We need a two-axis welding positioner: it clamps the job to a turntable and tilts and turns it while a robot welds. The customer hires out robot cells. His units move every few months, get loaded carelessly, and stand on floors up to 15 mm out of level, held by M16 anchors. A site fitter must be able to change a motor or a part that wears with hand tools. Plan on 150 a year.

It carries 500 kg including the fixture, with the centre of gravity up to 300 mm above the table and 150 mm off its axis. I want at least 1,100 Nm continuous in tilt and 750 Nm at the table, 50°/s tilt and 70°/s table, half a turn of tilt each way and a full turn of table each way. Jobs are up to 1 m across and 450 mm tall and must roll right over. The robot has to reach them from three sides, and a 273 mm pipe has to pass through the middle of the table. Loading height is 800 mm at most. With the table level, keep the whole thing within 1.7 × 0.9 m and 1.3 m high, and under 800 kg. A taught seam should stay within ±0.5 mm, table empty or full.

Customers' fixtures bolt down with M12 in eight equal rows, on circles of 400, 500 and 600 mm. The robot's controller runs both axes from its own 200 V three-phase amplifiers; they must hold the load when power drops and know their position after being unplugged. Welding current is 500 A continuous, and it mustn't damage the bearings. We're a steel fabrication and machining shop, with no casting patterns or press dies for this job and no stress-relief furnace of our own.

The designer's answer:

**Where the weight hangs**

500 kg is 4,905 N. With the table on edge and the load 150 mm off its axis, the table needs 4,905 × 0.15 = 736 Nm, so the brief's 750 covers it. The tilt torque depends on where I put the tilt axis. If it lies in the table's face, the load's lever is √(300² + 150²) = 335 mm, or 1,645 Nm. With the face 90 mm below the axis the lever is 258 mm, or 1,265 Nm. That is more than the 1,100 asked for, so I size for 1,265. The arm also hangs below the axis: it relieves tall jobs and adds to flat ones.

I can't drop the table much further. The cover under the arm sweeps a radius of 629 mm, and the base's top is 676 mm below the axis; 50 mm more drop and they touch. With the axis 817 mm up, the table's face is at 727.

A cradle between two columns would be stiffer, but its second column closes the end from which the robot works. I choose an L: one column behind, and a cantilevered arm. The price is bending. The load can sit 912 mm ahead of the tilt bearing's balls, which makes 4.5 kNm before the arm's own weight.

A short base under the column would leave the anchors to stop the machine tipping. I run the base forward under the table instead. At the worst tilt the load is then about 177 mm outside the line of the front levelling screws, a moment of 870 Nm. The machine's own 700 kg balances that with a lever of 127 mm, and its centre is well behind that. The anchors are still fitted.

**Turning a table with a hole in it**

A reducer on the table's axis would block the pipe. So each axis turns on a slewing ring of 335 mm bore with outside teeth, and the drive sits 360 mm to one side. In tilt the open centre takes the cables. The 40-tooth pinion and 104-tooth ring, module 5, also give a 2.6:1 stage: the tilt reducer sees 1,265 / 2.6 = 487 Nm, against its rating of 784. On the axis it would be overloaded.

Both axes use the same ring size, reducer frame and drive parts.

- Tilt: 9.55 Nm × 81 × 2.6 × 0.78 efficiency = about 1,560 Nm. 2,000 rpm gives 57°/s.
- Table: 7.16 × 57 × 2.6 × 0.78 = about 820 Nm, and 81°/s.

The motors have spring-applied brakes of 19.6 Nm. In tilt that is 19.6 × 210.6 = 4,100 Nm at the axis, over three times the load. Absolute encoders with lithium cells keep the position. Software sets the ranges, and a geared switch cuts the stop circuit at 185° of tilt.

The 4.5 kNm puts about 4 × 4,470 / (16 × 0.475) = 2.4 kN on the worst of the arm's M10 screws. Tightened to 55 Nm, each clamps with roughly 27 kN. The ring maker still has to confirm the ball load, and the reducer maker the overhung pinion load.

Even with both seats bored after welding, tolerances in the ring, the pinion and the bores add up at the teeth, so each drive sits on an eccentric spigot. Turning it 10° either way moves the pinion 3 × sin 10° = 0.5 mm, while the spigot carries the weight. Pinion and stub shaft are turned from 42CrMo4, and the pinion's teeth are hobbed and induction-hardened.

**Plate instead of castings**

At 150 a year, without patterns, the frames are laser-cut and folded S235, welded together. The base is 5 mm plate over ribs and a square tube. The column is a folded 6 mm box, 248 × 415 mm, behind a 15 mm front plate. The arm is a 420 mm wide box on a 22 mm back plate, with two 15 mm gussets that rise through the deck to 208 mm above the tilt axis.

The arm's sides are weakest where the box steps up to the shallow nose, 58 mm deep there. Taken alone, two 12 mm sides carry 4,905 × 333 / 13,600 = 120 MPa; the deck welded to them lowers that. Table, ring and nose add their own weight, and rolling over reverses the stress, so the welds at that step have to be worked out for fatigue before release. Stress relief goes to an outside furnace. Ring seats, drive seats and column feet are machined after welding, so those plates carry stock.

Guards and hoods are laser-cut DC01, folded or rolled. A whole gear guard would come off only after the table or the arm, so both are in two halves that slide out sideways. The tilt guard stands 55 mm high, 6 mm clear of the back plate.

**Current and cables**

The table is S355, 640 mm across and 22 mm thick, which leaves room outside the 600 mm hole circle. Its 24 fixture threads are blind, so spatter can't fall through. A 2 mm laminate ring, sleeves, washers, dowels and a bore liner insulate it from the bearing. A return cable fixed to the table would wind up as it turns, so current leaves by a copper track and two sprung brushes. Each carries 250 A; a rating of 400 A at 60% duty is worth about 400 × √0.6 = 310 A continuous. The track wears too, so it is in halves, screwed on from below: with the guard out, they come off under the table. Their joints are 0.5 mm wide, against a brush 50 mm long.

Laminate won't stand hard clamping, so the 16 table screws pull only 8 kN each. At a friction of 0.1 they hold 16 × 8,000 × 0.1 × 0.2375 = 3,040 Nm, barely above the 2,900 Nm of the table's brake, and about 2,800 once the laminate has settled and each pulls 7.4 kN. Two laminate dowels back them up.

Two returns, a bond, and the table motor's power and encoder cables cross the tilt axis. A slip ring for 500 A plus signals would be one more thing to wear, and half a turn each way doesn't need it. The cables loop under the rear cover and run along the axis, free for at least 1.035 m: 180 / 1.035 = 174° a metre, against a rating of 180. Three clamps hold them.

**Putting it together and keeping it going**

The column is bolted and dowelled to the base. Both drives are built on the bench. The tilt drive goes in through the column's rear window, the table drive from below, and each mesh is set with a feeler on the bare ring. The tilt guard goes on next, then the arm onto its ring, followed by cables, the table's guard and the table. The arm's screws go in from the front, three of them through side covers, so a torque wrench reaches them for life. A motor comes out with only its hood off. Brushes are changed from below with the table in place. The lifting eyes are for the column alone; the whole machine is slung under its base. Two eyes rated at 340 kg each can't carry 700 kg, so they come out once the column is on its base, and flush screws, set in thread locker, close their threads.

**Against the brief**

The model that follows still lacks five changes: axis locks, a stiffer frame, less gear play, sling places and a transport fixing for the arm. All five hold up its release.

- Torque: met in tilt by rating, 1,560 Nm. Not shown at the table: its 820 Nm rests on my assumed efficiency of 0.78, and below 0.71 it misses 750. Friction under load has to be measured, and a stronger motor fitted if it takes more. 500 kg: to be tested, since the makers of ring and reducer have yet to confirm their loads, the arm's fatigue is still to be worked out, and flat, heavy jobs can only be checked once the arm is weighed.
- Speed: met, 57 and 81°/s. Travel: met, ±180° and ±360°.
- Job size: met. There is 548 mm from the table's axis to the cable duct, for a radius of 500. Rolling over, the job's corner sweeps 616 of 676 mm.
- Three-sided reach: met, since only the column's side rises above the table's face. Pipe: met, 329 mm clear. M12 pattern: met, 24 threads in eight rows on 400, 500 and 600 mm.
- Loading height: met, 727 mm. Size: met, 1,542 × 776 × 1,115 mm.
- Mass: about 700 kg by estimate, to be weighed.
- Floor: met. The screws raise a corner by up to 30 mm, and the anchor holes are 18 mm.
- Frequent moves and careless loading: not shown. Sling places and a transport fixing for the arm aren't in the model yet, and the shock that rings, teeth and feet can take has to be worked out.
- Supply: 200 V by rating, but the robot's controller must also accept the motors and their encoders, so the buyer has to name its make. Position memory: met, as each encoder has its own lithium cell on the column. Holding: to be tested; by rating the brakes hold over three times the load on both axes.
- 500 A, and the insulation that keeps it out of the bearings: to be tested. I estimate 87 °C in the bundled returns, against a 90 °C rating.
- Seam within ±0.5 mm, empty or full: missed. I estimate that 500 kg lowers the far rim by 1.0 mm. Seams have to be taught with the job on, at the tilt at which they are welded. Gear play adds about ±0.15 mm at the rim, so points are approached from one side. A job's weight can also push the teeth onto their other flank, and 0.25 mm of play there is 0.25 × 616 / 260 = 0.59 mm at the job's corner. So the gears must run with less play, and arm, column and base must be stiffened, until load and gear play together move no seam on the job by more than 0.5 mm, even out beyond the rim; where the frame gives most, and how little play the ring's run-out and heat allow, have to be worked out, and only about 100 kg is left for the frame.
- Site service with hand tools: met for brushes, felts and the copper track, and for motors if the table is empty, because each brake comes out with its motor. For the tilt motor the arm must hang level; for the brushes, the felts, the track and the table's motor it must stand on edge, since the hood under the arm has to drop 133 mm to clear that motor and has only 59 mm above the base. Missed for a motor that fails with a job in the air: each axis needs a lock that holds it at any angle, sized for the full load and the arm, and how that can grip the ring behind its guard has to be worked out. For felts and track the brush holders come down first; then the guard's halves slide out, their shield 3 mm below the track, and the track's halves follow. How the brushes run over the track's joints has to be tested. For the tilt reducer, a cable clamp comes off too. How a fitter changes the twisting cables and the pinions on site is still to be worked out.
- 150 a year: no dies or patterns are needed, but the hours for three a week, in the shop and at the furnace, have to be added up.

design.py (build123d, millimetres) builds the pieces and their assembly, and ends with product, the parts list, where each made piece names the folder of its shop programs. Its other words: bodies: what moves as one, the first standing still; joins: how the copies of a body hold; joints: a tree, each at 0 in the pose drawn; stops: copies that meet at the end of a range; couples: gears, screws, belts and cables; springs: their two ends; cables: drawn only; order: each copy with the way it comes from, and how far; show: about six seconds of the product at work; carries: the load of its use; yearly: how many are made in a year; spec: the ratings, loads, sizes and flows of such a product; drives: what moves each axis; tools: tool points with their payload; unit: two parts of one bought reducer or screw. Part 1 of 4:

FILE: design.py
"""Two-axis L-type servo welding positioner, 500 kg, with a hollow table.

x runs along the base toward the rear; x = 0 is the front of the column's box.
Both axes are one design: servo, RV reducer, pinion and toothed slewing ring under a pear-shaped guard.
"""
import math

from build123d import *


# ---------------------------------------------------------------- axes
TILT_Z = 817  # height of axis 1
TABLE_X = -808  # place of axis 2
DECK_Z = 639  # the top of the arm
TILT_RANGE, TABLE_RANGE = 180, 360  # each way
ZERO_D, ZERO_DEPTH = 8, 12  # a plain pin through two reamed holes sets an axis to zero
TILT_ZERO_AT, TABLE_ZERO_AT = (286, -54), (313, 148)  # radius and angle
ZERO_SLOT = 1  # the table's hole is drawn out along its radius, so that the pin sets the angle alone

# ---------------------------------------------------------------- holes
CLEAR = {4: 4.5, 5: 5.5, 6: 6.6, 8: 9, 10: 11, 12: 13.5}  # ISO 273, medium
PITCH = {4: 0.7, 5: 0.8, 6: 1, 8: 1.25, 10: 1.5, 12: 1.75}
CBORE_D, CBORE_DEPTH = 18, 11  # for M10 socket screws
SINK = {4: 9.2, 12: 27}  # countersinks for ISO 10642 heads
LEAD_IN, SMALL_LEAD_IN = 1, 0.5
DOWEL_OVER, DOWEL_SLIP = 0.015, 0.2  # an m6 pin in a reamed hole, and its play in the piece that it only clocks
M8_WASHER_T, M10_WASHER_T, M12_WASHER_T = 1.6, 2, 2.5
SPRING_WASHER_D, SPRING_WASHER_T = {6: 9.9, 8: 12.7, 12: 18}, {6: 1.6, 8: 2, 12: 2.5}  # DIN 7980

# ---------------------------------------------------------------- base
BASE_L, BASE_W, BASE_H = 1220, 580, 126
BASE_X, BASE_Z = -268, 15  # its middle and its underside
BASE_T, BASE_BEND, BASE_SEAM, BASE_END_T = 5, 5, 5, 8
BASE_LIP = 60  # turned in along the underside
SPINE, SPINE_WALL, SPINE_R = 60, 4, 8  # square tube under the seam
BASE_RIB_T, BASE_RIB_CLIP, BASE_RIB_HOLE, BASE_RIB_HOLES = 10, 10, 60, (90, 170)
BASE_WEB_Y, BASE_WEB_PLAY = 215, 1  # a web under each wall of the column spans from rib to rib
PAD_W, PAD_T, PAD_Y = 40, 20, (75, 278)  # tapped bars under the column
COLUMN_SEAT_T, COLUMN_SEAT_R = 3, 10  # faced seats lift the foot plate off the welded sheet
FOOT_DOWEL, FOOT_DOWEL_Y, FOOT_DOWEL_L = 12, 190, 40
FOOT_DOWEL_PLAY, FOOT_DOWEL_SLOT, FOOT_DOWEL_DEPTH = 0.05, 2, 14  # in the foot plate
FOOT_PITCH, FOOT_T = 536, 12
FOOT_L, FOOT_NECK, FOOT_REACH, FOOT_HEAD = 130, 70, 98, 62
FOOT_TAPER, FOOT_R, FOOT_NECK_R = 14, 6, 20
FOOT_HOLE_X, FOOT_HOLE_Y, ANCHOR_D = 42, 68, 18
GUSSET_T, GUSSET_L, GUSSET_H, GUSSET_TOE, GUSSET_TOP = 12, 66, 84, 20, 20
GUSSET_HOLE, GUSSET_HOLE_AT, GUSSET_R = 22, (21, 31), 8
LEVEL_D, LEVEL_PITCH, LEVEL_L, LEVEL_AF, LEVEL_HEX, LEVEL_BORE = 24, 1.5, 68, 21, 10, 14
BASE_TOP = BASE_Z + BASE_H
SHELL_L = BASE_L - 2 * BASE_END_T

# ---------------------------------------------------------------- column
SOLE_L, SOLE_W, SOLE_T, SOLE_R, SOLE_X = 410, 566, 22, 15, 120  # the foot plate
SOLE_PITCH, SOLE_SCREW_Y = 182, (100, 258)
COLUMN_D, COLUMN_W, COLUMN_TOP, COLUMN_T, COLUMN_BEND = 248, 415, 1115, 6, 9
COLUMN_LIP = 40  # turned in behind the front plate
CAP_T = 20
EYE_Y = 150  # two eyes lift the column, then screws close their threads: the whole machine is slung under its base
PLATE_T = 15  # front plate and deck
PLATE_R, PLATE_BLEND, PLATE_CORNER = 294, 40, 5
FRONT_BORE = 300
RIB_T, RIB_L, RIB_W, RIB_TOE, RIB_Z = 10, 85, 68, 20, 81
RIB_HOLE, RIB_HOLE_AT, RIB_R = 22, (30, 20), 5
WEB_T, WEB_Z, WEB_HOLE, WEB_CORNER = 10, 162, 120, 20  # diaphragms above and below the tilt axis
WINDOW_W, WINDOW_R = 304, 15
DRIVE_WINDOW = (320, 630)  # heights of the opening under the rear cover
ENTRY_WINDOW, ENTRY_WINDOW_W = (198, 295), 160
UNION_AT, UNION_D, UNION_HEX = (130, 897), 14, 8  # the tilt ring is greased from the column's far wall
SOLE_Z = BASE_TOP + COLUMN_SEAT_T
SOLE_TOP = SOLE_Z + SOLE_T

# ---------------------------------------------------------------- slewing ring, from its mounting face
RING_BORE, RING_H, RING_STEP, INNER_H = 335, 67, 12, 56
RACE_D, BALL_D, RACE_PLAY, RING_BOSS = 418, 20, 0.1, 500
RING_SINK, OUTER_SEAT = 3, (412, RING_BOSS + RACE_PLAY)  # each race is piloted in a seat that is cut after welding
RING_SCREWS, OUTER_PCD, OUTER_DOWEL, OUTER_DOWEL_AT = 16, 475, 12, 56.25
INNER_PCD, INNER_FIRST, INNER_DOWEL = 365, 30, 10  # the screws leave a gap for the dowel and the balls' filling plug
TILT_RACE_TURN = -90  # that gap, with the raceway's soft spot, lies level with the tilt axis, where the load is least
RACE_GRIP, RING_TAP_DEPTH, RING_DOWEL_DEPTH, RACE_DOWEL_DEPTH = 43.5, 26, 20, 11
ARM_SCREW_STEP, ARM_SCREW_GAPS = 18, (36, 144)  # the arm's screws leave these angles free on each side, for the deck and the gussets
ARM_DOWEL_AT, ARM_DOWEL_DEPTH = 171, 13  # blind in the back plate
FILLER_D, FILLER_SUNK = 24, 2  # the filling plug, in the bore
RING_SEAL_W, RING_SEAL_T, RING_SEAL_NIP = 8, 3, 0.4
RING_PORT_AT, RING_POCKET_D, RING_POCKET, RING_PORT_DEPTH = -40, 20, 12, 9  # the grease port is sunk, so that work passes the whole bore
MODULE, RING_TEETH, PINION_TEETH, RING_FACE, BACKLASH = 5, 104, 40, 40, 0.12  # each gear's teeth are this much thinner
RING_TOP = RING_H - RING_SINK
MESH = RING_TEETH / PINION_TEETH
CENTRES = MODULE * (RING_TEETH + PINION_TEETH) / 2
HALF_STEP = 180 / RING_SCREWS

# ---------------------------------------------------------------- drive
SEAT_D, SEAT_BORE, SEAT_T, SEAT_RECESS, SEAT_STOCK = 298, 232, 22, 288, 25  # welded behind the plate
PLATE_BORE, RUN_OUT_D = 236, 13  # the seat is bored and tapped through these
ECCENTRIC, ADJUST = 3, 10  # the seat lies beside the pinion's axis; the adapter turns in it by this angle each way
ADAPTER_D, ADAPTER_FLAT, ADAPTER_T, ADAPTER_PCD, ADAPTER_SCREWS = 286, 133, 24, 260, 6
ADAPTER_TAP_DEPTH = 20
VENT_R, VENT_Z, VENT_TAP_DEPTH, VENT_DRILL_DEPTH, CROSS_PLUG, CROSS_TAP_DEPTH = 122, 16, 10, 20, 8, 11  # the grease outlet
RV_D, RV_PILOT, RV_PCD, RV_SCREWS, RV_FLANGE, RV_REAR = 222, 190, 204, 16, 15, 41  # RV-80E case
RV_OUT_D, RV_PROUD, RV_OUT_PCD, RV_OUT_SCREWS, RV_OUT_PILOT = 160, 6, 125, 8, 62  # RV-80E output
RV_NOSE, RV_NOSE_D, RV_PILOT_H = 22, 182, 11
FIT = 0.04  # clearance of a pilot, on its diameter
BELL_H, BELL_WALL, BELL_BORE, BELL_PORT_R, PORT_D, PORT_PITCH = 70, 26, 48, 80, 10, 1  # the motor flange
BELL_TAP_DEPTH, BELL_DRILL_DEPTH, PORT_SEAL = 16, 20, (10.2, 14, 1)
LIFT_AT, LIFT_TAP_DEPTH, LIFT_DRILL_DEPTH = (30, -80), 15, 20  # M12, beside the motor
SEAL_D, SEAL_OD, SEAL_W = 40, 62, 7  # DIN 3760
OUT_SEAL_OD, OUT_SEAL_W, OUT_SEAL_LEDGE = 180, 13, (170, 2)  # DIN 3760, on the stub shaft's flange
MOTOR_W, MOTOR_FLANGE, MOTOR_PCD, MOTOR_PILOT, MOTOR_PILOT_H = 130, 12, 145, 110, 6  # 130 servo flange
MOTOR_SHAFT_D, MOTOR_SHAFT_L, MOTOR_KEY = 22, 55, (6, 6, 32)
MOTOR_WAIST, MOTOR_BRAKE, MOTOR_CAP_D, MOTOR_CAP_L = 126, 60, 100, 45
POWER_AT, POWER_THREAD, POWER_PLUG_L = (87, 0, 85), 23, 60  # M23 socket: out, across, from the tail
SIGNAL_AT, SIGNAL_THREAD, SIGNAL_PLUG_L = (80, 32, 28), 17, 45  # M17 socket
INPUT_L, INPUT_D = 98, 30  # the reducer's input gear, from the motor's face
STUB_RIM, STUB_FLANGE, STUB_PILOT_H, STUB_D, STUB_L = 150, 18, 5, 70, 54
STUB_TAP_DEPTH, STUB_DRILL_DEPTH = 24, 30
KEY, KEY_SHAFT, KEY_HUB, KEYWAY_R = (20, 12, 50), 7.5, 4.9, 0.6  # DIN 6885 A, two opposite each other
PINION_HUB, PINION_HUB_L, PINION_FACE, PINION_RECESS, PINION_RECESS_D, PINION_FILLET = 100, 23, 42, 10, 88, 1.5
TOOTH_LEAD_IN, WASHER_D, WASHER_T = 3, 84, 10
SEAT_Z = -PLATE_T - SEAT_T
ADAPTER_Z, ADAPTER_H = SEAT_Z - ADAPTER_T, ADAPTER_T + SEAT_T
MOTOR_Z = ADAPTER_Z - RV_FLANGE - BELL_H
OUTPUT_Z = ADAPTER_Z + RV_NOSE + RV_PROUD
PINION_Z = OUTPUT_Z + STUB_FLANGE
PINION_L = PINION_HUB_L + PINION_FACE
SEAL_Z = MOTOR_PILOT_H + 2
TILT_MOTOR_L, TABLE_MOTOR_L = 250, 225  # 2.0 and 1.5 kW with brake and encoder
TILT_RATIO, TABLE_RATIO = 81, 57

# ---------------------------------------------------------------- overtravel switch, geared to the tilt ring
SWITCH_ANGLE, SWITCH_TEETH, SWITCH_BACKLASH = -29, 12, 0.5
SWITCH_BOX, SWITCH_BOX_R, SWITCH_BOX_AT, SWITCH_GLAND = (80, 56, 80), 8, -22, (16, 14)
SWITCH_NOSE, SWITCH_PILOT, SWITCH_PCD, SWITCH_TAP_DEPTH = (34, 30), 14, 24, 12
SWITCH_SHAFT_D, SWITCH_FLAT, SWITCH_PINION_Z, SWITCH_FACE, SWITCH_HUB = 12, 5, 20, 12, (28, 12)
SWITCH_MESH = RING_TEETH / SWITCH_TEETH
SWITCH_BACK, SWITCH_TOP = -PLATE_T - SWITCH_NOSE[1] - SWITCH_BOX[2], SWITCH_PINION_Z + SWITCH_FACE + SWITCH_HUB[1]

# ---------------------------------------------------------------- gear guard
SHEET_T = 2
GUARD_R, GUARD_W, GUARD_L, GUARD_H, GUARD_CORNER = 276, 380, 585, 59, 35
HALF_H = 55  # the tilt guard is lower, and stands 6 clear of the back plate that sweeps it
GUARD_BORE, LID_BORE, GUARD_SPLIT, GREASE_HOLE, GREASE_HOLE_Z, GUARD_HOLDER_PLAY = 508, 524, 1, 30, 27, 3
TAB_L, TAB_WIDE, TAB_NARROW, TAB_HOLE_AT, TAB_R = 17, 30, 18, 9.5, 2
TAB_ANGLES, TAB_STATIONS = (60, 120), (286, 486)
GUARD_ANGLE = math.degrees(math.asin(GUARD_W / 2 / GUARD_R))  # where band and tail meet
GUARD_THROAT, GUARD_WALL, HALF_WALL = GUARD_R * math.cos(math.radians(GUARD_ANGLE)), GUARD_H - SHEET_T, HALF_H - SHEET_T
BAND_SWEEP = 360 - 2 * GUARD_ANGLE
HALF_BAND_SWEEP = (BAND_SWEEP - math.degrees(GUARD_SPLIT / GUARD_R)) / 2

# ---------------------------------------------------------------- arm
BACK_R, BACK_T, BACK_DROP, BACK_CORNER = 277, 22, 457, 10
BACK_HOLE, BACK_HOLE_AT = 12, (439, 200)
ARM_W, ARM_BOTTOM, ARM_BOX_X, DECK_BLEND = 420, 401, -625, 20
SIDE_T = 12
NOSE_H, NOSE_SLOPE, NOSE_R, KNEE_R = 25, 4, 8, 20
ARM_WALL_T, NOSE_BAR_H = 10, 22
ARM_GUSSET_T, ARM_GUSSET_Y, ARM_GUSSET_D, ARM_GUSSET_PLAY = 15, 140, 110, 0.5  # two gussets tie floor and deck to the whole back plate
ARM_GUSSET_KNEE, ARM_GUSSET_R, ARM_GUSSET_TOP, ARM_GUSSET_TOE = 780, 100, 1025, 15
FLOOR_WINDOW = (320, 340)  # the drive goes in through it
ACCESS_D, ACCESS_PCD, ACCESS_AT = 184, 170, (-276, 520)
ACCESS_BORE = 150
BACK_X = -PLATE_T - RING_TOP + RING_SINK - BACK_T  # front face of the back plate
NOSE_X = TABLE_X - PLATE_R
ARM_TOP = DECK_Z - PLATE_T
ARM_INSIDE = ARM_W - 2 * SIDE_T
DRIVE_X = TABLE_X + CENTRES

# ---------------------------------------------------------------- covers
HOOD_T, HOOD_BEND, HOOD_GAP, BEVEL_RUN, BEVEL_ANGLE = 1.5, 1.5, 0.2, 66, 51
VENT_W, VENT_PITCH, VENT_FIRST, VENT_FROM_BACK, VENT_FROM_RIM = 3, 25, 32, 44, 31
REAR_HOOD, REAR_VENTS, REAR_HOOD_TOP, REAR_FLANGE = (511, 333, 164), 17, 844, 17  # length, width, depth
LOW_HOOD, LOW_VENTS, LOW_HOOD_X = (290, 246, 199), 8, -574
LOW_FRAME, LOW_FRAME_EDGE = (352, 374), 9  # closes the arm's floor
REAR_SCREW_Y, REAR_SCREW_Z = 175, (335, 849)
KEYHOLE_D, KEYHOLE_SLOT = 12, 6  # four heads pass at once, through the powder coat
KEYHOLE_DROP, COVER_R = 9, 6
ENTRY_W, ENTRY_Z, ENTRY_SCREW_Y, ENTRY_SCREW_Z = 200, (173, 306), 91.5, (191, 296)
ARCH_W, ARCH_Y, ARCH_Z = 40, 37.5, 211
DUCT_W, DUCT_D, DUCT_TOP, DUCT_FLANGE, DUCT_SCREW_AT = 150, 162, 882, 24, (30, 167)
DUCT_STEP, WELD_ROOM = (182, 42), 10  # it steps over the table's guard, and ends above the deck's weld
DUCT_L = DUCT_TOP - DECK_Z - WELD_ROOM
BEVEL_RISE = BEVEL_RUN * math.tan(math.radians(BEVEL_ANGLE))
HOOD_R = HOOD_BEND + HOOD_T

# ---------------------------------------------------------------- table and welding return
TABLE_D, TABLE_T, TABLE_CBORE, TABLE_EDGE = 640, 22, 16, 0.5
FIXTURE_PCDS, FIXTURE_ROWS = (400, 500, 600), 8  # M12
FIXTURE_TAP_DEPTH, FIXTURE_DRILL_DEPTH = 15, 18  # blind, so that neither screws nor spatter reach the works
INSULATOR_T, INSULATOR_D = 2, (381, 510)
LINER_BORE, LINER_H = 329, 9  # the dark ring under the table stands proud of the steel bores
LINER_SPIGOT, LINER_SPIGOT_H, LINER_PLAY = (356, 380), 3, 0.5  # it centres the table on the gear race
SLEEVE_D, SLEEVE_BORE, SLEEVE_PLAY = 12.5, 10.3, 0.2
ISO_WASHER_T, SHIM, CONE_WASHER, CONE_H, LOW_HEAD = 3, (10.1, 16, 1), (10.5, 16, 1.5), 1.55, 6  # under each table screw
PLUG_T, PLUG_L, PLUG_BORE, PLUG_GRIP = 2.5, 8.5, 16.2, 0.2  # the cap over it
PEG_UP, PEG_L, PEG_GRIP = 14, 34, 0.06  # insulating dowel, tight in both table and race
TRACK_D, TRACK_T, TRACK_SUNK, TRACK_PLAY, TRACK_SPLIT = (512, 602), 4, 2, 0.5, 0.5
TRACK_PCD, TRACK_SCREWS = 534, 8  # a key reaches them just outside the ring's teeth
TRACK_TAP_DEPTH, TRACK_DRILL_DEPTH = 10, 13
BRUSH_R, BRUSH_ANGLE, BRUSH_SIZE, BRUSH_L, BRUSH_CORNER, BRUSH_PLAY, BRUSH_TRAVEL = 286, 32, (25, 50), 30, 4, 0.2, 4
HOLDER_SIZE, HOLDER_R, HOLDER_PLAY, POCKET_R = (33, 58), 5, 0.4, 4.2
HOLDER_RIM, HOLDER_RIM_R, HOLDER_RIM_T, HOLDER_PCD, HOLDER_CBORE = 63, 12, 16, 49, (10, 10)
POST_L, POST_AF, POST_SLOT, POST_PROUD, POST_TAP_DEPTH, POST_DRILL_DEPTH = 24, 16, (24, 14, 4.2), 1, 14, 18  # the brush's terminal
PIGTAIL_D, PIGTAIL_AT, PIGTAIL_SLOT = 11, 18.5, (25, 13)  # it leaves the holder beside the spring
PIGTAIL_BEND, PIGTAIL_DROP, PIGTAIL_RUN, PIGTAIL_LUG_ANGLE = 33, 112, 43, 250  # and hangs in a loop under the deck
GASKET_T, GASKET_NIP, BRUSH_OPENING = 4, 1.1, (27, 52, 5.2)  # sponge seals each holder to the shield's opening
SPRING_D, SPRING_WIRE, SPRING_COILS, SPRING_FREE, SPRING_BORE = 19, 1.6, 11, 86, 20
SHIELD_D, SHIELD_T, WIPER_W, WIPER_NIP = 614, 2, 4, 0.4  # laminate and felt screen the track
APRON_R, APRON_ANGLE = 315, 40  # the shield reaches further over the guard's tail
WIPER_MOUTH = 12  # degrees of the outer felt that are left open on each side
TERMINAL_W, TERMINAL_T, TERMINAL_Z, TERMINAL_SPAN, TERMINAL_PITCH = 80, 4, 264, (-9, 15), 54
TONGUE_W, TONGUE_L, TONGUE_HOLE, TONGUE_HOLE_AT = 23, 37, 10.5, 28
TERMINAL_PAD_T, BUSH_D, BUSH_RIM, BUSH_RIM_T = 3, 16, 22, 10
SPACER_D, SPACER_BORE, SPACER_OVER = 13, 8.5, 0.3  # copper, a little longer than the laminate that it passes
LUG_T, LUG_TUBE, LUG_REACH, BRUSH_LUG_ANGLE, TERMINAL_LUG_ANGLES = 3.5, 15, 44, 20, (180, 150)  # 70 mm2 cable lug
PIGTAIL_LUG_T, PIGTAIL_TUBE, PIGTAIL_REACH = 2.6, 12.4, 37  # 50 mm2 cable lug
EARTH_LUG_T, EARTH_TUBE, EARTH_REACH = 1.2, 6, 20
BOND_LUG_T, BOND_TUBE, BOND_REACH, BOND_LUG_ANGLE = 2, 10, 27, 40  # 25 mm2 cable lug
ARM_BOND_AT, COLUMN_BOND_AT = (503, -125), (-55, 55)  # under the deck and on the clamp's shelf; every earth seat is masked from the paint
TONGUE_ROOT = TERMINAL_SPAN[0] + 2.5 * TERMINAL_T
TABLE_Z = DECK_Z + RING_TOP + INSULATOR_T
BRUSH_TOP = RING_TOP + INSULATOR_T + TRACK_SUNK - TRACK_T
SHIELD_TOP, HOLDER_H, HOLDER_FOOT = GUARD_H + SHIELD_T, GUARD_H - GASKET_T + GASKET_NIP, -PLATE_T - HOLDER_RIM_T
POST_Z = HOLDER_FOOT - POST_PROUD
SPRING_SEAT = POST_Z + POST_L
SPRING_L = BRUSH_TOP - BRUSH_L - SPRING_SEAT
BRUSH_STOP = BRUSH_TOP - BRUSH_L - BRUSH_TRAVEL
SCREW_FLOOR = TABLE_T - TABLE_CBORE

# ---------------------------------------------------------------- cabling
TUBE_D, TUBE_BORE, TUBE_L, TUBE_RIM, TUBE_RIM_T, TUBE_PCD, TUBE_PLAY = 90, 80, 40, 116, 6, 103, 0.4  # sleeve round the twisting cables
GUIDE_AT = (-68, 778)  # the second sleeve, in the column's rear wall
BUNDLE = (8, 16, 12, 10, 16)  # diameters round the bundle, from below: encoder, far return, power, bond, near return
LANES = ((0, -10), (14, 0), (6, 13), (-7, 12), (-14, 0))  # their places; the two returns lie on the neutral plane of its bends
STAR_D, STAR_RIM, STAR_RIM_T = 48, 54, 2  # the rubber that keeps them apart in a clamp
CLAMP_W, CLAMP_T, CLAMP_H, CLAMP_CAP, CLAMP_PLATE_T, CLAMP_PITCH, CLAMP_NIP = 84, 15, 60, 31, 3, 66, 0.6
BRACKET_L, BRACKET_FOOT, BRACKET_T, BRACKET_SCREW_AT = 80, 44, 6, (30, -30)  # holds the arm's clamp on the tilt axis
COLUMN_CLAMP_AT, CLAMP_Z = (145, -120, 365), 665  # the column's clamp, and the height of the arm's lower one
SHELF_T, SHELF_SPAN, SHELF_R = 10, (-10, 75), 5  # under the column's clamp
LOOP_X, LOOP_TOP, DROP_Z = 385, (-110, 765), (730, 707)  # the loop under the rear cover, and the bundle's corners in the duct
FIXED_BEND, MOVING_BEND, AXIS_BEND = 49, 162, 500  # radii of the bundle where it lies still, in the loop, and where it joins the axis
DECK_SLOT = (90, 54)
PANEL_X, PANEL_W, PANEL_H, PANEL_T, PANEL_HEAD = 130, 110, 145, 6, (150, 104)  # socket plate on the column's floor
POWER_SOCKET, SIGNAL_SOCKET = (25, 52, 22), (20, 88, 16)  # thread, height, length behind the plate
POWER_PINS, SIGNAL_PINS = 6, 12
SOCKET_PITCH, SOCKET_FLATS, SOCKET_PLAY, SOCKET_THREAD_L = 1.5, 1.5, 0.4, 7  # the flats take this much off the thread
CELL_Z, CELL_PITCH, CELL_SCREWS = 121, 19, 68
EARTH_Y, SITE_EARTH_Z = 60, 70


# ================================================================ helpers
def polar(radius, angle):
    return radius * math.cos(math.radians(angle)), radius * math.sin(math.radians(angle))


def circle_of(count, diameter, start=0):
    return [polar(diameter / 2, start + 360 * k / count) for k in range(count)]


def both_sides(points):
    return [(x, side * y) for side in (-1, 1) for x, y in points]


def placed(place, points):
    return [tuple((place * Pos(*point)).position)[:2] for point in points]


def drill(points, diameter, start, depth):
    """Round holes from the level start, depth down; a negative depth goes up."""
    with Locations(*[(x, y, start - depth / 2) for x, y in points]):
        Cylinder(diameter / 2, abs(depth), mode=Mode.SUBTRACT)


def tap_blind(points, size, start, thread, drilled, pitch=None):
    """Blind tapped holes, with the tap drill running on; negative depths go up."""
    drill(points, size, start, thread)
    drill(points, round(size - (pitch or PITCH[size]) + 0.01, 1), start, drilled)


def chamfer_holes(points, diameter, top, depth):
    with Locations(*[(x, y, top - depth / 2) for x, y in points]):
        Cone(diameter / 2, diameter / 2 + depth, depth, mode=Mode.SUBTRACT)


def countersink(points, size, top):
    chamfer_holes(points, CLEAR[size], top, (SINK[size] - CLEAR[size]) / 2)


def outline(points, plane=Plane.XY):
    """A polygon; a corner's third number is its radius."""
    with BuildSketch(plane) as shape:
        Polygon(*[p[:2] for p in points], align=None)
        for x, y, radius in (p for p in points if len(p) == 3):
            fillet(shape.vertices().sort_by_distance((x, y, 0))[0], radius)
    return shape.sketch


def strip(points, thickness, radius, plane):
    """The section of a bent sheet that lies to the left of the line through points."""
    ways = [(Vector(b) - Vector(a)).normalized() for a, b in zip(points, points[1:])]
    near, far = [], []
    for point, before, after in zip(points, [ways[0], *ways], [*ways, ways[-1]]):
        mean, turn = before + after, before.cross(after).Z
        across = Vector(point) + Vector(-mean.Y, mean.X) * (thickness / (1 + before.dot(after)))
        radii = [(radius + thickness,), (radius,)][:: 1 if turn > 0 else -1] if abs(turn) > 1e-9 else [(), ()]
        near.append((*point, *radii[0]))
        far.append((across.X, across.Y, *radii[1]))
    return outline(near + far[::-1], plane)


def chamfered(points):
    """A turned contour (radius, z); a corner's third number is its chamfer or, if negative, its fillet."""
    out = []
    for before, point, after in zip([points[-1], *points], points, [*points[1:], points[0]]):
        here = Vector(point[:2])
        if len(point) == 3 and point[2] > 0:
            out += [tuple(here + (Vector(p[:2]) - here).normalized() * point[2])[:2] for p in (before, after)]
        else:
            out.append((*point[:2], *map(abs, point[2:])))
    return out


def half_section(points):
    return outline(chamfered(points), Plane.XZ)


def gear_outline(teeth, start, plane, backlash=BACKLASH):
    """Involute spur teeth at 20 degrees, the first one centred on the angle start."""
    pitch, pressure = MODULE * teeth / 2, math.radians(20)
    base, root, tip = pitch * math.cos(pressure), pitch - 1.25 * MODULE, pitch + MODULE

    def half(radius):
        roll = math.acos(min(base / radius, 1))
        return math.degrees((math.pi * MODULE / 2 - backlash) / (2 * pitch) + math.tan(pressure) - pressure - math.tan(roll) + roll)

    stations = (root, pitch - MODULE / 2, pitch + MODULE / 5, tip)
    with BuildSketch(plane) as gear:
        with BuildLine():
            for k in range(teeth):
                middle, step = start + 360 * k / teeth, 360 / teeth
                for side in (-1, 1):
                    Spline(*[polar(r, middle + side * half(r)) for r in stations])
                RadiusArc(polar(tip, middle - half(tip)), polar(tip, middle + half(tip)), -tip)
                RadiusArc(polar(root, middle + half(root)), polar(root, middle + step - half(root)), -root)
        make_face()
    return gear.sketch


def keyholes(points):
    """Each hangs on a screw at the point; the head passes through the wide end below it."""
    with Locations(*[(x, y - KEYHOLE_DROP / 2) for x, y in points]):
        SlotCenterToCenter(KEYHOLE_DROP, KEYHOLE_SLOT, rotation=90, mode=Mode.SUBTRACT)
    with Locations(*[(x, y - KEYHOLE_DROP) for x, y in points]):
        Circle(KEYHOLE_D / 2, mode=Mode.SUBTRACT)


def radial(radius, angle, z):
    """A place on a round face, with its z pointing away from the axis."""
    return Location(Plane(origin=(*polar(radius, angle), z), x_dir=(0, 0, 1), z_dir=(*polar(1, angle), 0)))


def blend(sketch, x, y, radius):
    """Rounds the corners nearest to (x, y) and (x, -y)."""
    for side in (-1, 1):
        fillet(sketch.vertices().sort_by_distance((x, side * y, 0))[0], radius)


# ================================================================ hole patterns
SOLE_HOLES = both_sides([(x, y) for x in (-SOLE_PITCH, 0, SOLE_PITCH) for y in SOLE_SCREW_Y if x or y == SOLE_SCREW_Y[1]])
COLUMN_SEAT_HOLES = [*[(x, y) for x, y in SOLE_HOLES if y > 0], (0, FOOT_DOWEL_Y)]
SHELL_HOLES, FOOT_DOWELS = [(SOLE_X - BASE_X + x, y) for x, y in COLUMN_SEAT_HOLES], both_sides([(0, FOOT_DOWEL_Y)])
EYE_HOLES = both_sides([(COLUMN_D / 2, EYE_Y)])
PAD_HOLES, PAD_DOWEL = ([(0, y - sum(PAD_Y) / 2) for y in row] for row in (SOLE_SCREW_Y, [FOOT_DOWEL_Y]))
INNER_HOLES = [polar(INNER_PCD / 2, INNER_FIRST + k * (360 - 2 * INNER_FIRST) / (RING_SCREWS - 1)) for k in range(RING_SCREWS)]
INNER_DOWELS, TILT_ZERO, TABLE_ZERO = [(INNER_PCD / 2, 0)], [polar(*TILT_ZERO_AT)], [polar(*TABLE_ZERO_AT)]
TILT_RACE_HOLES, TILT_RACE_DOWELS = (placed(Rot(0, 0, TILT_RACE_TURN), points) for points in (INNER_HOLES, INNER_DOWELS))
ARM_HOLES = [polar(OUTER_PCD / 2, a) for a in range(ARM_SCREW_STEP - 180, 181, ARM_SCREW_STEP) if abs(a) not in ARM_SCREW_GAPS]
ARM_DOWELS, SERVICE_HOLE = [polar(OUTER_PCD / 2, ARM_DOWEL_AT)], [(-INNER_PCD / 2, 0)]
SWITCH_AT, SWITCH_TAPS = polar(MODULE * (RING_TEETH + SWITCH_TEETH) / 2, SWITCH_ANGLE), circle_of(2, SWITCH_PCD)
SWITCH_HOLES = placed(Pos(*SWITCH_AT), SWITCH_TAPS)
RING_PORT = radial(RING_BORE / 2 + RING_POCKET, RING_PORT_AT, (RING_STEP + INNER_H) / 2) * Rot(180, 0, 0)
OUTER_HOLES, OUTER_DOWELS = circle_of(RING_SCREWS, OUTER_PCD), circle_of(2, OUTER_PCD, OUTER_DOWEL_AT)
TABLE_HOLES, TABLE_DOWELS = circle_of(RING_SCREWS, OUTER_PCD, HALF_STEP), circle_of(2, OUTER_PCD, OUTER_DOWEL_AT + HALF_STEP)
FIXTURE_HOLES = [p for pcd in FIXTURE_PCDS for p in circle_of(FIXTURE_ROWS, pcd)]
TRACK_HOLES = circle_of(TRACK_SCREWS, TRACK_PCD, 180 / TRACK_SCREWS)
ADAPTER_HOLES = circle_of(ADAPTER_SCREWS, ADAPTER_PCD, 180 / ADAPTER_SCREWS)
RUN_OUTS = [(CENTRES + x, ECCENTRIC + y) for x, y in ADAPTER_HOLES]
RV_HOLES, RV_OUT_HOLES = circle_of(RV_SCREWS, RV_PCD, 180 / RV_SCREWS), circle_of(RV_OUT_SCREWS, RV_OUT_PCD, 180 / RV_OUT_SCREWS)
ADAPTER_TAPS, VENT = [(x, y - ECCENTRIC) for x, y in RV_HOLES], [(-VENT_R, -ECCENTRIC)]
CROSS_HOLE = Pos(0, -ECCENTRIC) * radial(ADAPTER_D / 2, 180, VENT_Z)
MOTOR_HOLES, BELL_PORTS, LIFT_TAPS = circle_of(4, MOTOR_PCD, 45), [(0, BELL_PORT_R)], [(side * LIFT_AT[0], LIFT_AT[1]) for side in (-1, 1)]
NARROW_TABS = [Location((*polar(GUARD_R, 180 + side * (a - 180)), 0), 180 + side * (a - 180)) for side in (-1, 1) for a in TAB_ANGLES]
WIDE_TABS = [Location((x, side * GUARD_W / 2, 0), side * 90) for side in (-1, 1) for x in TAB_STATIONS]
GUARD_HOLES = [tuple((tab * Pos(TAB_HOLE_AT, 0)).position)[:2] for tab in NARROW_TABS + WIDE_TABS]
BRUSHES = [Location((*polar(BRUSH_R, side * BRUSH_ANGLE), 0), 90 - side * (90 - BRUSH_ANGLE)) for side in (-1, 1)]
HOLDER_HOLES = circle_of(2, HOLDER_PCD)
HOLDER_TAPS = [p for brush in BRUSHES for p in placed(brush, HOLDER_HOLES)]
TUBE_HOLES, ACCESS_HOLES = circle_of(4, TUBE_PCD, 45), circle_of(4, ACCESS_PCD)
BACK_HOLES, UNION_PORT = both_sides([BACK_HOLE_AT]), Pos(COLUMN_W / 2, UNION_AT[1], UNION_AT[0] - COLUMN_D) * Rot(0, 90, 0)
ACCESS_TAPS = [(ACCESS_AT[0] + x, ACCESS_AT[1] + y) for x, y in ACCESS_HOLES]
DUCT_HOLES = both_sides([(x, (DUCT_W + DUCT_FLANGE) / 2 + 2) for x in DUCT_SCREW_AT])
DUCT_TAPS = [(TILT_Z - DUCT_TOP + x, y) for x, y in DUCT_HOLES]
BRACKET_HOLES = [(side * BRACKET_SCREW_AT[0], BRACKET_SCREW_AT[1]) for side in (-1, 1)]
CLAMP_TAPS = [*both_sides([(TILT_Z - CLAMP_Z, CLAMP_PITCH / 2)]), *[(CLAMP_H - y, x) for x, y in BRACKET_HOLES]]
LOW_FRAME_HOLES = both_sides([(k * (LOW_FRAME[0] / 2 - LOW_FRAME_EDGE), LOW_FRAME[1] / 2 - LOW_FRAME_EDGE) for k in (-1, 0, 1)])
REAR_SCREWS = [(side * REAR_SCREW_Y, z) for side in (-1, 1) for z in REAR_SCREW_Z]
ENTRY_SCREWS = [(side * ENTRY_SCREW_Y, z) for side in (-1, 1) for z in ENTRY_SCREW_Z]
GUIDE_TAPS = placed(Pos(*GUIDE_AT), TUBE_HOLES)
TERMINAL_HOLES, CELL_HOLES = circle_of(2, TERMINAL_PITCH), circle_of(2, CELL_SCREWS)
CELL_TAPS, CLAMP_HOLES = [(x, CELL_Z) for x, _ in CELL_HOLES], [(side * CLAMP_PITCH / 2, CLAMP_T / 2) for side in (-1, 1)]
POWER_SOCKETS, SIGNAL_SOCKETS = ([(side * ARCH_Y, socket[1]) for side in (-1, 1)] for socket in (POWER_SOCKET, SIGNAL_SOCKET))
EARTH_TAPS, SITE_EARTH = [(side * EARTH_Y, CELL_Z) for side in (-1, 1)], [(0, SITE_EARTH_Z)]


# ================================================================ base
def make_base_shell(side):
    """Half of the deck, a side wall and a lip, folded from one plate; the origin is under the middle of the base."""
    edge = BASE_W / 2
    with BuildPart() as shell:
        section = strip([(edge - BASE_LIP, 0), (edge, 0), (edge, BASE_H), (BASE_SEAM / 2, BASE_H)], BASE_T, BASE_BEND, Plane.YZ)
        extrude(section, amount=SHELL_L / 2, both=True)
        drill(SHELL_HOLES, CLEAR[12], BASE_H, BASE_T)
        if side < 0:
            mirror(about=Plane.XZ, mode=Mode.REPLACE)
    return shell.part


def make_base_shell_near():
    return make_base_shell(-1)


def make_base_shell_far():
    return make_base_shell(1)


def make_base_end():
    with BuildPart() as end:
        with BuildSketch():
            RectangleRounded(BASE_W, BASE_H, BASE_BEND + BASE_T)
        extrude(amount=BASE_END_T)
    return end.part


def make_base_spine():
    with BuildPart() as spine:
        with BuildSketch(Plane.YZ):
            RectangleRounded(SPINE, SPINE, SPINE_R)
            RectangleRounded(SPINE - 2 * SPINE_WALL, SPINE - 2 * SPINE_WALL, SPINE_R - SPINE_WALL, mode=Mode.SUBTRACT)
        extrude(amount=SHELL_L / 2, both=True)
    return spine.part


def make_base_rib():
    """Crosses the base between each pair of feet, notched for the spine."""
    with BuildPart() as rib:
        with BuildSketch() as shape:
            Rectangle(BASE_W - 2 * BASE_T, BASE_H - 2 * BASE_T)
            chamfer(shape.vertices(), BASE_RIB_CLIP)
            with Locations((0, BASE_H / 2 - BASE_T)):
                RectangleRounded(SPINE + 0.6, 2 * SPINE, SPINE_R - 2, mode=Mode.SUBTRACT)
            with Locations(*[(side * x, 0) for side in (-1, 1) for x in BASE_RIB_HOLES]):
                Circle(BASE_RIB_HOLE / 2, mode=Mode.SUBTRACT)
        extrude(amount=BASE_RIB_T)
    return rib.part


def make_base_web():
    """Stands between the middle and the rear rib, notched for two pads. Its upper edge is y = 0; x as in the machine."""
    with BuildPart() as web:
        with BuildSketch():
            with Locations((BASE_X + FOOT_PITCH / 2, 0)):
                Rectangle(FOOT_PITCH - BASE_RIB_T, BASE_H - 2 * BASE_T, align=(Align.CENTER, Align.MAX))
            with Locations((SOLE_X - SOLE_PITCH, 0), (SOLE_X, 0)):
                Rectangle(PAD_W + BASE_WEB_PLAY, 2 * PAD_T, mode=Mode.SUBTRACT)
        extrude(amount=BASE_RIB_T)
    return web.part


def make_pad(taps, dowels=()):
    with BuildPart() as pad:
        with BuildSketch():
            RectangleRounded(PAD_W, PAD_Y[1] - PAD_Y[0], 3)
        extrude(amount=PAD_T)
        drill(taps, 12, PAD_T, PAD_T)
        if dowels:
            drill(dowels, FOOT_DOWEL, PAD_T, PAD_T)
    return pad.part


def make_column_pad():
    return make_pad(PAD_HOLES)


def make_dowel_pad():
    return make_pad(PAD_HOLES[1:], PAD_DOWEL)


def make_column_seat():
    """Lies on one half of the base, over its three pads and clear of the seam; the column stands on its top."""
    with BuildPart() as seat:
        with BuildSketch() as shape:
            with Locations(*[(k * SOLE_PITCH, sum(PAD_Y) / 2) for k in (-1, 0, 1)]):
                Rectangle(PAD_W, PAD_Y[1] - PAD_Y[0])
            with Locations((0, PAD_Y[1] - PAD_W / 2)):
                Rectangle(2 * SOLE_PITCH, PAD_W)
            fillet(shape.vertices(), COLUMN_SEAT_R)
        extrude(amount=COLUMN_SEAT_T)
        drill(COLUMN_SEAT_HOLES, CLEAR[12], COLUMN_SEAT_T, COLUMN_SEAT_T)
    return seat.part


def make_foot_tab():
    """The base's side wall stands on y = 0; the head reaches out toward -y."""
    shoulder = FOOT_HEAD - FOOT_REACH
    half = [(FOOT_L / 2, -FOOT_REACH, FOOT_R), (FOOT_L / 2, shoulder, FOOT_R), (FOOT_NECK / 2, shoulder + FOOT_TAPER, FOOT_NECK_R),
            (FOOT_NECK / 2, BASE_LIP - 10, FOOT_R)]
    with BuildPart() as tab:
        extrude(outline(half + [(-x, y, r) for x, y, r in half[::-1]]), amount=FOOT_T)
        drill([(-FOOT_HOLE_X, -FOOT_HOLE_Y)], ANCHOR_D, FOOT_T, FOOT_T)
        drill([(FOOT_HOLE_X, -FOOT_HOLE_Y)], LEVEL_D, FOOT_T, FOOT_T)
    return tab.part


def make_foot_gusset():
    with BuildPart() as gusset:
        extrude(outline([(0, 0), (GUSSET_L, 0), (GUSSET_L, GUSSET_TOE, GUSSET_R), (GUSSET_TOP, GUSSET_H, GUSSET_R), (0, GUSSET_H)]), amount=GUSSET_T)
        drill([GUSSET_HOLE_AT], GUSSET_HOLE, GUSSET_T, GUSSET_T)
    return gusset.part


# ================================================================ column
def make_foot_plate():
    """One dowel stands in a round hole and the other in a slot, so that their pitch needn't match."""
    with BuildPart() as plate:
        with BuildSketch():
            RectangleRounded(SOLE_L, SOLE_W, SOLE_R)
        extrude(amount=SOLE_T)
        drill(SOLE_HOLES, CLEAR[12], SOLE_T, SOLE_T)
        drill(FOOT_DOWELS[:1], FOOT_DOWEL + FOOT_DOWEL_PLAY, 0, -FOOT_DOWEL_DEPTH)
        with BuildSketch():
            with Locations(FOOT_DOWELS[1]):
                SlotCenterToCenter(FOOT_DOWEL_SLOT, FOOT_DOWEL + FOOT_DOWEL_PLAY, rotation=90)
        extrude(amount=FOOT_DOWEL_DEPTH, mode=Mode.SUBTRACT)
    return plate.part


def column_windows():
    with BuildSketch() as windows:
        for width, (low, high) in ((WINDOW_W, DRIVE_WINDOW), (ENTRY_WINDOW_W, ENTRY_WINDOW)):
            with Locations((0, (low + high) / 2)):
                RectangleRounded(width, high - low, WINDOW_R)
        with Locations(GUIDE_AT):
            Circle((TUBE_D + TUBE_PLAY) / 2)
    return windows.sketch


def make_column_shell():
    """Rear wall, sides and lips in one. The rear face is z = 0; x runs across and y is the height above the floor."""
    edge = COLUMN_W / 2
    line = [(edge - COLUMN_LIP, -COLUMN_D), (edge, -COLUMN_D), (edge, 0), (-edge, 0), (-edge, -COLUMN_D), (COLUMN_LIP - edge, -COLUMN_D)]
    with BuildPart() as shell:
        extrude(strip(line, COLUMN_T, COLUMN_BEND, Plane.XZ.offset(-COLUMN_TOP)), amount=COLUMN_TOP - SOLE_TOP)
        extrude(column_windows(), amount=-COLUMN_T, mode=Mode.SUBTRACT)
        drill(REAR_SCREWS + ENTRY_SCREWS + GUIDE_TAPS, 5, 0, COLUMN_T)
        with Locations(UNION_PORT):
            drill([(0, 0)], UNION_D, 0, COLUMN_T)
    return shell.part


def column_inside(corner):
    """Lies inside the shell, and reaches between its lips to the front plate at x = 0."""
    inside, rear, tongue = COLUMN_W / 2 - COLUMN_T, COLUMN_D - COLUMN_T, COLUMN_W / 2 - COLUMN_LIP
    half = [(0, tongue), (COLUMN_T, tongue), (COLUMN_T, inside, corner), (rear, inside, corner)]
    return outline(half + [(x, -y, *r) for x, y, *r in half[::-1]])

def make_column_cap():
    """Welded in flush with the shell's rim."""
    with BuildPart() as cap:
        extrude(column_inside(COLUMN_BEND), amount=CAP_T)
        drill(EYE_HOLES, 12, CAP_T, CAP_T)
    return cap.part


def make_column_web():
    with BuildPart() as web:
        extrude(column_inside(WEB_CORNER), amount=WEB_T)
        drill([(COLUMN_D / 2, 0)], WEB_HOLE, WEB_T, WEB_T)
    return web.part


def make_column_rib():
    with BuildPart() as rib:
        extrude(outline([(0, 0), (RIB_L, 0), (RIB_L, RIB_TOE, RIB_R), (RIB_TOE, RIB_W, RIB_R), (0, RIB_W)]), amount=RIB_T)
        drill([RIB_HOLE_AT], RIB_HOLE, RIB_T, RIB_T)
    return rib.part


def ring_seat_holes(screws, dowels, zero):
    """What the front plate and the deck have alike: the ring's seat, screws and dowel, the zero hole, the pinion's opening and the guard's screws."""
    drill([(0, 0)], RACE_D, 0, RING_SINK)
    chamfer_holes([(0, 0)], RACE_D, 0, SMALL_LEAD_IN)
    drill(screws, 10, 0, PLATE_T)
    drill(dowels, INNER_DOWEL, 0, PLATE_T)
    drill(zero, ZERO_D, 0, PLATE_T)
    drill([(CENTRES, ECCENTRIC)], PLATE_BORE, 0, PLATE_T)
    drill(RUN_OUTS, RUN_OUT_D, 0, PLATE_T)
    drill(GUARD_HOLES, 5, 0, PLATE_T)


def make_front_plate():
    """Its front is z = 0, the tilt axis is the origin, and x points down."""
    top, bottom = TILT_Z - COLUMN_TOP, TILT_Z - SOLE_TOP
    with BuildPart() as plate:
        with BuildSketch() as shape:
            with Locations(((top + bottom) / 2, 0)):
                Rectangle(bottom - top, COLUMN_W)
            Circle(PLATE_R)
            blend(shape, top, COLUMN_W / 2, PLATE_CORNER)
            for way in (-1, 1):
                blend(shape, way * COLUMN_W / 2, COLUMN_W / 2, PLATE_BLEND)
            Circle(FRONT_BORE / 2, mode=Mode.SUBTRACT)
        extrude(amount=-PLATE_T)
        ring_seat_holes(TILT_RACE_HOLES, TILT_RACE_DOWELS, TILT_ZERO)
        drill([SWITCH_AT], SWITCH_PILOT, 0, PLATE_T)
        drill(SWITCH_HOLES, CLEAR[4], 0, PLATE_T)
    return plate.part


def make_socket_plate():
    """Each socket slides into its slot from the side with its harness on; its flats keep it from turning."""
    head, shoulder = PANEL_HEAD
    half = [(PANEL_W / 2, 0), (PANEL_W / 2, shoulder, TAB_R), (head / 2, shoulder, TAB_R), (head / 2, PANEL_H, 10)]
    with BuildPart() as plate:
        with BuildSketch():
            add(outline(half + [(-x, *rest) for x, *rest in half[::-1]]))
            for size, height, _ in (POWER_SOCKET, SIGNAL_SOCKET):
                with Locations(*[(side * PANEL_W / 2, height) for side in (-1, 1)]):
                    RectangleRounded(PANEL_W - 2 * ARCH_Y + size + SOCKET_PLAY, size - SOCKET_FLATS + SOCKET_PLAY, size / 3, mode=Mode.SUBTRACT)
        extrude(amount=PANEL_T)
        drill(CELL_TAPS, 4, PANEL_T, PANEL_T)
        drill(EARTH_TAPS, 6, PANEL_T, PANEL_T)
        drill(SITE_EARTH, 8, PANEL_T, PANEL_T)
    return plate.part


# ================================================================ drive, alike on both axes
def make_drive_seat():
    """z = 0 lies on the plate. Bore, threads and the face at z = SEAT_T are all cut from that side."""
    with BuildPart() as seat:
        revolve(half_section([(SEAT_BORE / 2, 0), (SEAT_D / 2, 0), (SEAT_D / 2, SEAT_STOCK), (SEAT_RECESS / 2, SEAT_STOCK), (SEAT_RECESS / 2, SEAT_T),
                              (SEAT_BORE / 2, SEAT_T, LEAD_IN)]), Axis.Z)
        drill(ADAPTER_HOLES, 12, SEAT_T, SEAT_T)
    return seat.part


SPIGOT_R, OUT_SEAL_Z = SEAT_BORE / 2 - FIT, ADAPTER_H - OUT_SEAL_W
ADAPTER_RIM = [(ADAPTER_D / 2, 0), (ADAPTER_D / 2, ADAPTER_T), (SPIGOT_R, ADAPTER_T), (SPIGOT_R, ADAPTER_H, 2 * LEAD_IN)]
ADAPTER_BORE = [(OUT_SEAL_OD / 2, ADAPTER_H, LEAD_IN), (OUT_SEAL_OD / 2, OUT_SEAL_Z), (OUT_SEAL_LEDGE[0] / 2, OUT_SEAL_Z),
                (OUT_SEAL_LEDGE[0] / 2, OUT_SEAL_Z - OUT_SEAL_LEDGE[1]), (RV_PILOT / 2, OUT_SEAL_Z - OUT_SEAL_LEDGE[1]),
                (RV_PILOT / 2, 0, 1.5 * LEAD_IN)]
ADAPTER_SLOT = Edge.make_circle(ADAPTER_PCD / 2, start_angle=-ADJUST, end_angle=ADJUST)
CROSS_DEPTH = (ADAPTER_D - RV_PILOT) / 2 + 1


def make_adapter_plate():
    """An eccentric: its spigot carries the drive, and turning it moves the pinion 0.5 either way to set the backlash.

    The reducer bears on z = 0. Grease that has passed through it leaves the bore by the cross hole and the outlet.
    The flat clears the sill of the column's window.
    """
    with BuildPart() as plate:
        revolve(half_section([(0, 0), *ADAPTER_RIM, (0, ADAPTER_H)]), Axis.Z)
        bored = outline(chamfered([(ADAPTER_D, 0), (ADAPTER_D, ADAPTER_H), *ADAPTER_BORE]), Plane.XZ.offset(ECCENTRIC))
        revolve(bored, Axis((0, -ECCENTRIC, 0), (0, 0, 1)), mode=Mode.INTERSECT)
        with BuildSketch():
            with PolarLocations(0, ADAPTER_SCREWS, 180 / ADAPTER_SCREWS):
                SlotArc(ADAPTER_SLOT, CLEAR[12])
            with Locations((ADAPTER_FLAT, 0)):
                Rectangle(ADAPTER_D, ADAPTER_D, align=(Align.MIN, Align.CENTER))
        extrude(amount=ADAPTER_T, mode=Mode.SUBTRACT)
        tap_blind(ADAPTER_TAPS, 8, 0, -ADAPTER_TAP_DEPTH, -ADAPTER_H)
        tap_blind(VENT, PORT_D, 0, -VENT_TAP_DEPTH, -VENT_DRILL_DEPTH, PORT_PITCH)
        with Locations(CROSS_HOLE):
            tap_blind([(0, 0)], CROSS_PLUG, 0, CROSS_TAP_DEPTH, CROSS_DEPTH, PORT_PITCH)
    return plate.part


BELL_SECTION = [(MOTOR_PILOT / 2, 0, LEAD_IN), (MOTOR_PILOT / 2, MOTOR_PILOT_H + 1), (SEAL_OD / 2, MOTOR_PILOT_H + 1, LEAD_IN / 2),
                (SEAL_OD / 2, SEAL_Z + SEAL_W), (BELL_BORE / 2, SEAL_Z + SEAL_W),
                (BELL_BORE / 2, BELL_WALL), (RV_PILOT / 2, BELL_WALL), (RV_PILOT / 2, BELL_H, 1.5 * LEAD_IN), (RV_D / 2, BELL_H, LEAD_IN / 2),
                (RV_D / 2, 0, LEAD_IN / 2)]


def make_motor_flange():
    """Closes the reducer's grease room, has its inlet, and carries the motor on z = 0.

    The two threads beside the motor face the opening. They take the bar on which the drive is lifted in, and by which the eccentric is turned.
    """
    with BuildPart() as flange:
        revolve(half_section(BELL_SECTION), Axis.Z)
        drill(RV_HOLES, CLEAR[8], BELL_H, BELL_H)
        tap_blind(MOTOR_HOLES, 8, 0, -BELL_TAP_DEPTH, -BELL_DRILL_DEPTH)
        drill(BELL_PORTS, PORT_D, BELL_WALL, BELL_WALL)
        tap_blind(LIFT_TAPS, 12, 0, -LIFT_TAP_DEPTH, -LIFT_DRILL_DEPTH)
    return flange.part


STUB_PILOT, STUB_JOURNAL, STUB_END = RV_OUT_PILOT - FIT, STUB_D - FIT / 2, STUB_FLANGE + STUB_L


def stub_section(stock=0):
    """With this much stock on the radii that are ground."""
    rim, journal = STUB_RIM / 2 + stock, STUB_JOURNAL / 2 + stock
    return [(0, -STUB_PILOT_H), (STUB_PILOT / 2, -STUB_PILOT_H, LEAD_IN), (STUB_PILOT / 2, 0), (rim, 0, 2 * LEAD_IN + stock),
            (rim, STUB_FLANGE, LEAD_IN + stock), (journal, STUB_FLANGE), (journal, STUB_END, LEAD_IN + stock), (0, STUB_END)]


def make_stub_shaft():
    """Bolts to the reducer's output on z = 0, and carries the pinion on two keys; the output seal runs on its rim."""
    with BuildPart() as shaft:
        revolve(half_section(stub_section()), Axis.Z)
        drill(RV_OUT_HOLES, CLEAR[10], STUB_FLANGE, STUB_FLANGE)
        drill(RV_OUT_HOLES, CBORE_D, STUB_FLANGE, CBORE_DEPTH)
        tap_blind([(0, 0)], 12, STUB_END, STUB_TAP_DEPTH, STUB_DRILL_DEPTH)
        for side in (-1, 1):
            with BuildSketch(Plane.YZ.offset(side * (STUB_D / 2 - KEY_SHAFT))):
                with Locations((0, STUB_FLANGE + STUB_L / 2)):
                    SlotOverall(KEY[2], KEY[0], rotation=90)
            extrude(amount=side * KEY_SHAFT, mode=Mode.SUBTRACT)
    return shaft.part


PINION_TIP, PINION_FLOOR = MODULE * (PINION_TEETH + 2), PINION_L - PINION_RECESS


def pinion_section(bore, rim):
    return [(bore / 2, 0, LEAD_IN + (STUB_D - bore) / 2), (PINION_HUB / 2, 0, LEAD_IN / 2), (PINION_HUB / 2, PINION_HUB_L, -PINION_FILLET),
            (rim / 2, PINION_HUB_L), (rim / 2, PINION_L, TOOTH_LEAD_IN + (rim - PINION_TIP) / 2),
            (PINION_RECESS_D / 2, PINION_L), (PINION_RECESS_D / 2, PINION_FLOOR, -PINION_FILLET), (bore / 2, PINION_FLOOR)]


def make_pinion():
    """Toughened steel; its teeth are hobbed, then hardened by induction."""
    with BuildPart() as pinion:
        revolve(half_section(pinion_section(STUB_D, PINION_TIP + 1)), Axis.Z)
        extrude(gear_outline(PINION_TEETH, 0, Plane.XY), amount=PINION_L, mode=Mode.INTERSECT)
        with BuildSketch():
            RectangleRounded(STUB_D + 2 * KEY_HUB, KEY[0], KEYWAY_R)
        extrude(amount=PINION_FLOOR, mode=Mode.SUBTRACT)
    return pinion.part


def make_end_washer():
    with BuildPart() as washer:
        with BuildSketch():
            Circle(WASHER_D / 2)
        extrude(amount=WASHER_T)
        drill([(0, 0)], CLEAR[12], WASHER_T, WASHER_T)
        countersink([(0, 0)], 12, WASHER_T)
    return washer.part


# ================================================================ gear guards
# The teeth of both axes are greased through a plugged hole in the far wall. Both guards are in two halves, which slide out sideways:
# at the table once the brush holders are down, in tilt once the arm stands at 180 degrees
def make_band(sweep, height):
    wall = [(GUARD_R - SHEET_T, 0), (GUARD_R, 0), (GUARD_R, height), (GUARD_R - SHEET_T, height)]
    start = Plane(origin=(0, 0, 0), x_dir=(*polar(1, GUARD_ANGLE), 0), z_dir=(*polar(1, GUARD_ANGLE - 90), 0))
    with BuildPart() as band:
        revolve(outline(wall, start), Axis.Z, sweep)
    return band.part


def make_guard_band():
    return make_band(HALF_BAND_SWEEP, GUARD_WALL)


def make_half_band():
    return make_band(HALF_BAND_SWEEP, HALF_WALL)


TAIL_LINE = [(GUARD_L, GUARD_SPLIT / 2), (GUARD_L, GUARD_W / 2), (GUARD_THROAT, GUARD_W / 2)]
GREASE_PORT = Pos(CENTRES, GUARD_W / 2, GREASE_HOLE_Z) * Rot(-90, 0, 0)


def make_tail(height, ported):
    with BuildPart() as tail:
        extrude(strip(TAIL_LINE, SHEET_T, GUARD_CORNER - SHEET_T, Plane.XY), amount=height)
        if ported:
            with Locations(GREASE_PORT):
                drill([(0, 0)], GREASE_HOLE, 0, SHEET_T)
    return tail.part


def make_guard_tail():
    return make_tail(GUARD_WALL, False)


def make_ported_guard_tail():
    return make_tail(GUARD_WALL, True)


def make_half_tail():
    return make_tail(HALF_WALL, False)


def make_ported_half_tail():
    return make_tail(HALF_WALL, True)


def lid_outline(bore):
    with BuildSketch() as shape:
        Circle(GUARD_R)
        with Locations((GUARD_L / 2, 0)):
            RectangleRounded(GUARD_L, GUARD_W, GUARD_CORNER)
        Circle(bore / 2, mode=Mode.SUBTRACT)
    return shape.sketch


def holder_openings(play):
    with BuildSketch() as openings:
        with Locations(*BRUSHES):
            RectangleRounded(HOLDER_SIZE[0] + play, HOLDER_SIZE[1] + play, HOLDER_R + play / 2)
    return openings.sketch


def make_guard_lid():
    """Its bore lies well back under the track shield."""
    with BuildPart() as lid:
        extrude(lid_outline(LID_BORE), amount=SHEET_T)
        extrude(holder_openings(GUARD_HOLDER_PLAY), amount=SHEET_T, mode=Mode.SUBTRACT)
        split(bisect_by=Plane.ZX.offset(GUARD_SPLIT / 2))
    return lid.part


def make_half_lid():
    with BuildPart() as lid:
        extrude(lid_outline(GUARD_BORE), amount=SHEET_T)
        split(bisect_by=Plane.ZX.offset(GUARD_SPLIT / 2))
    return lid.part


def make_tab(width):
    with BuildPart() as tab:
        extrude(outline([(0, -width / 2), (TAB_L, -width / 2, TAB_R), (TAB_L, width / 2, TAB_R), (0, width / 2)]), amount=SHEET_T)
        drill([(TAB_HOLE_AT, 0)], CLEAR[6], SHEET_T, SHEET_T)  # wide for its M5 screw, as the tab is welded on
    return tab.part


def make_wide_tab():
    return make_tab(TAB_WIDE)


def make_narrow_tab():
    return make_tab(TAB_NARROW)
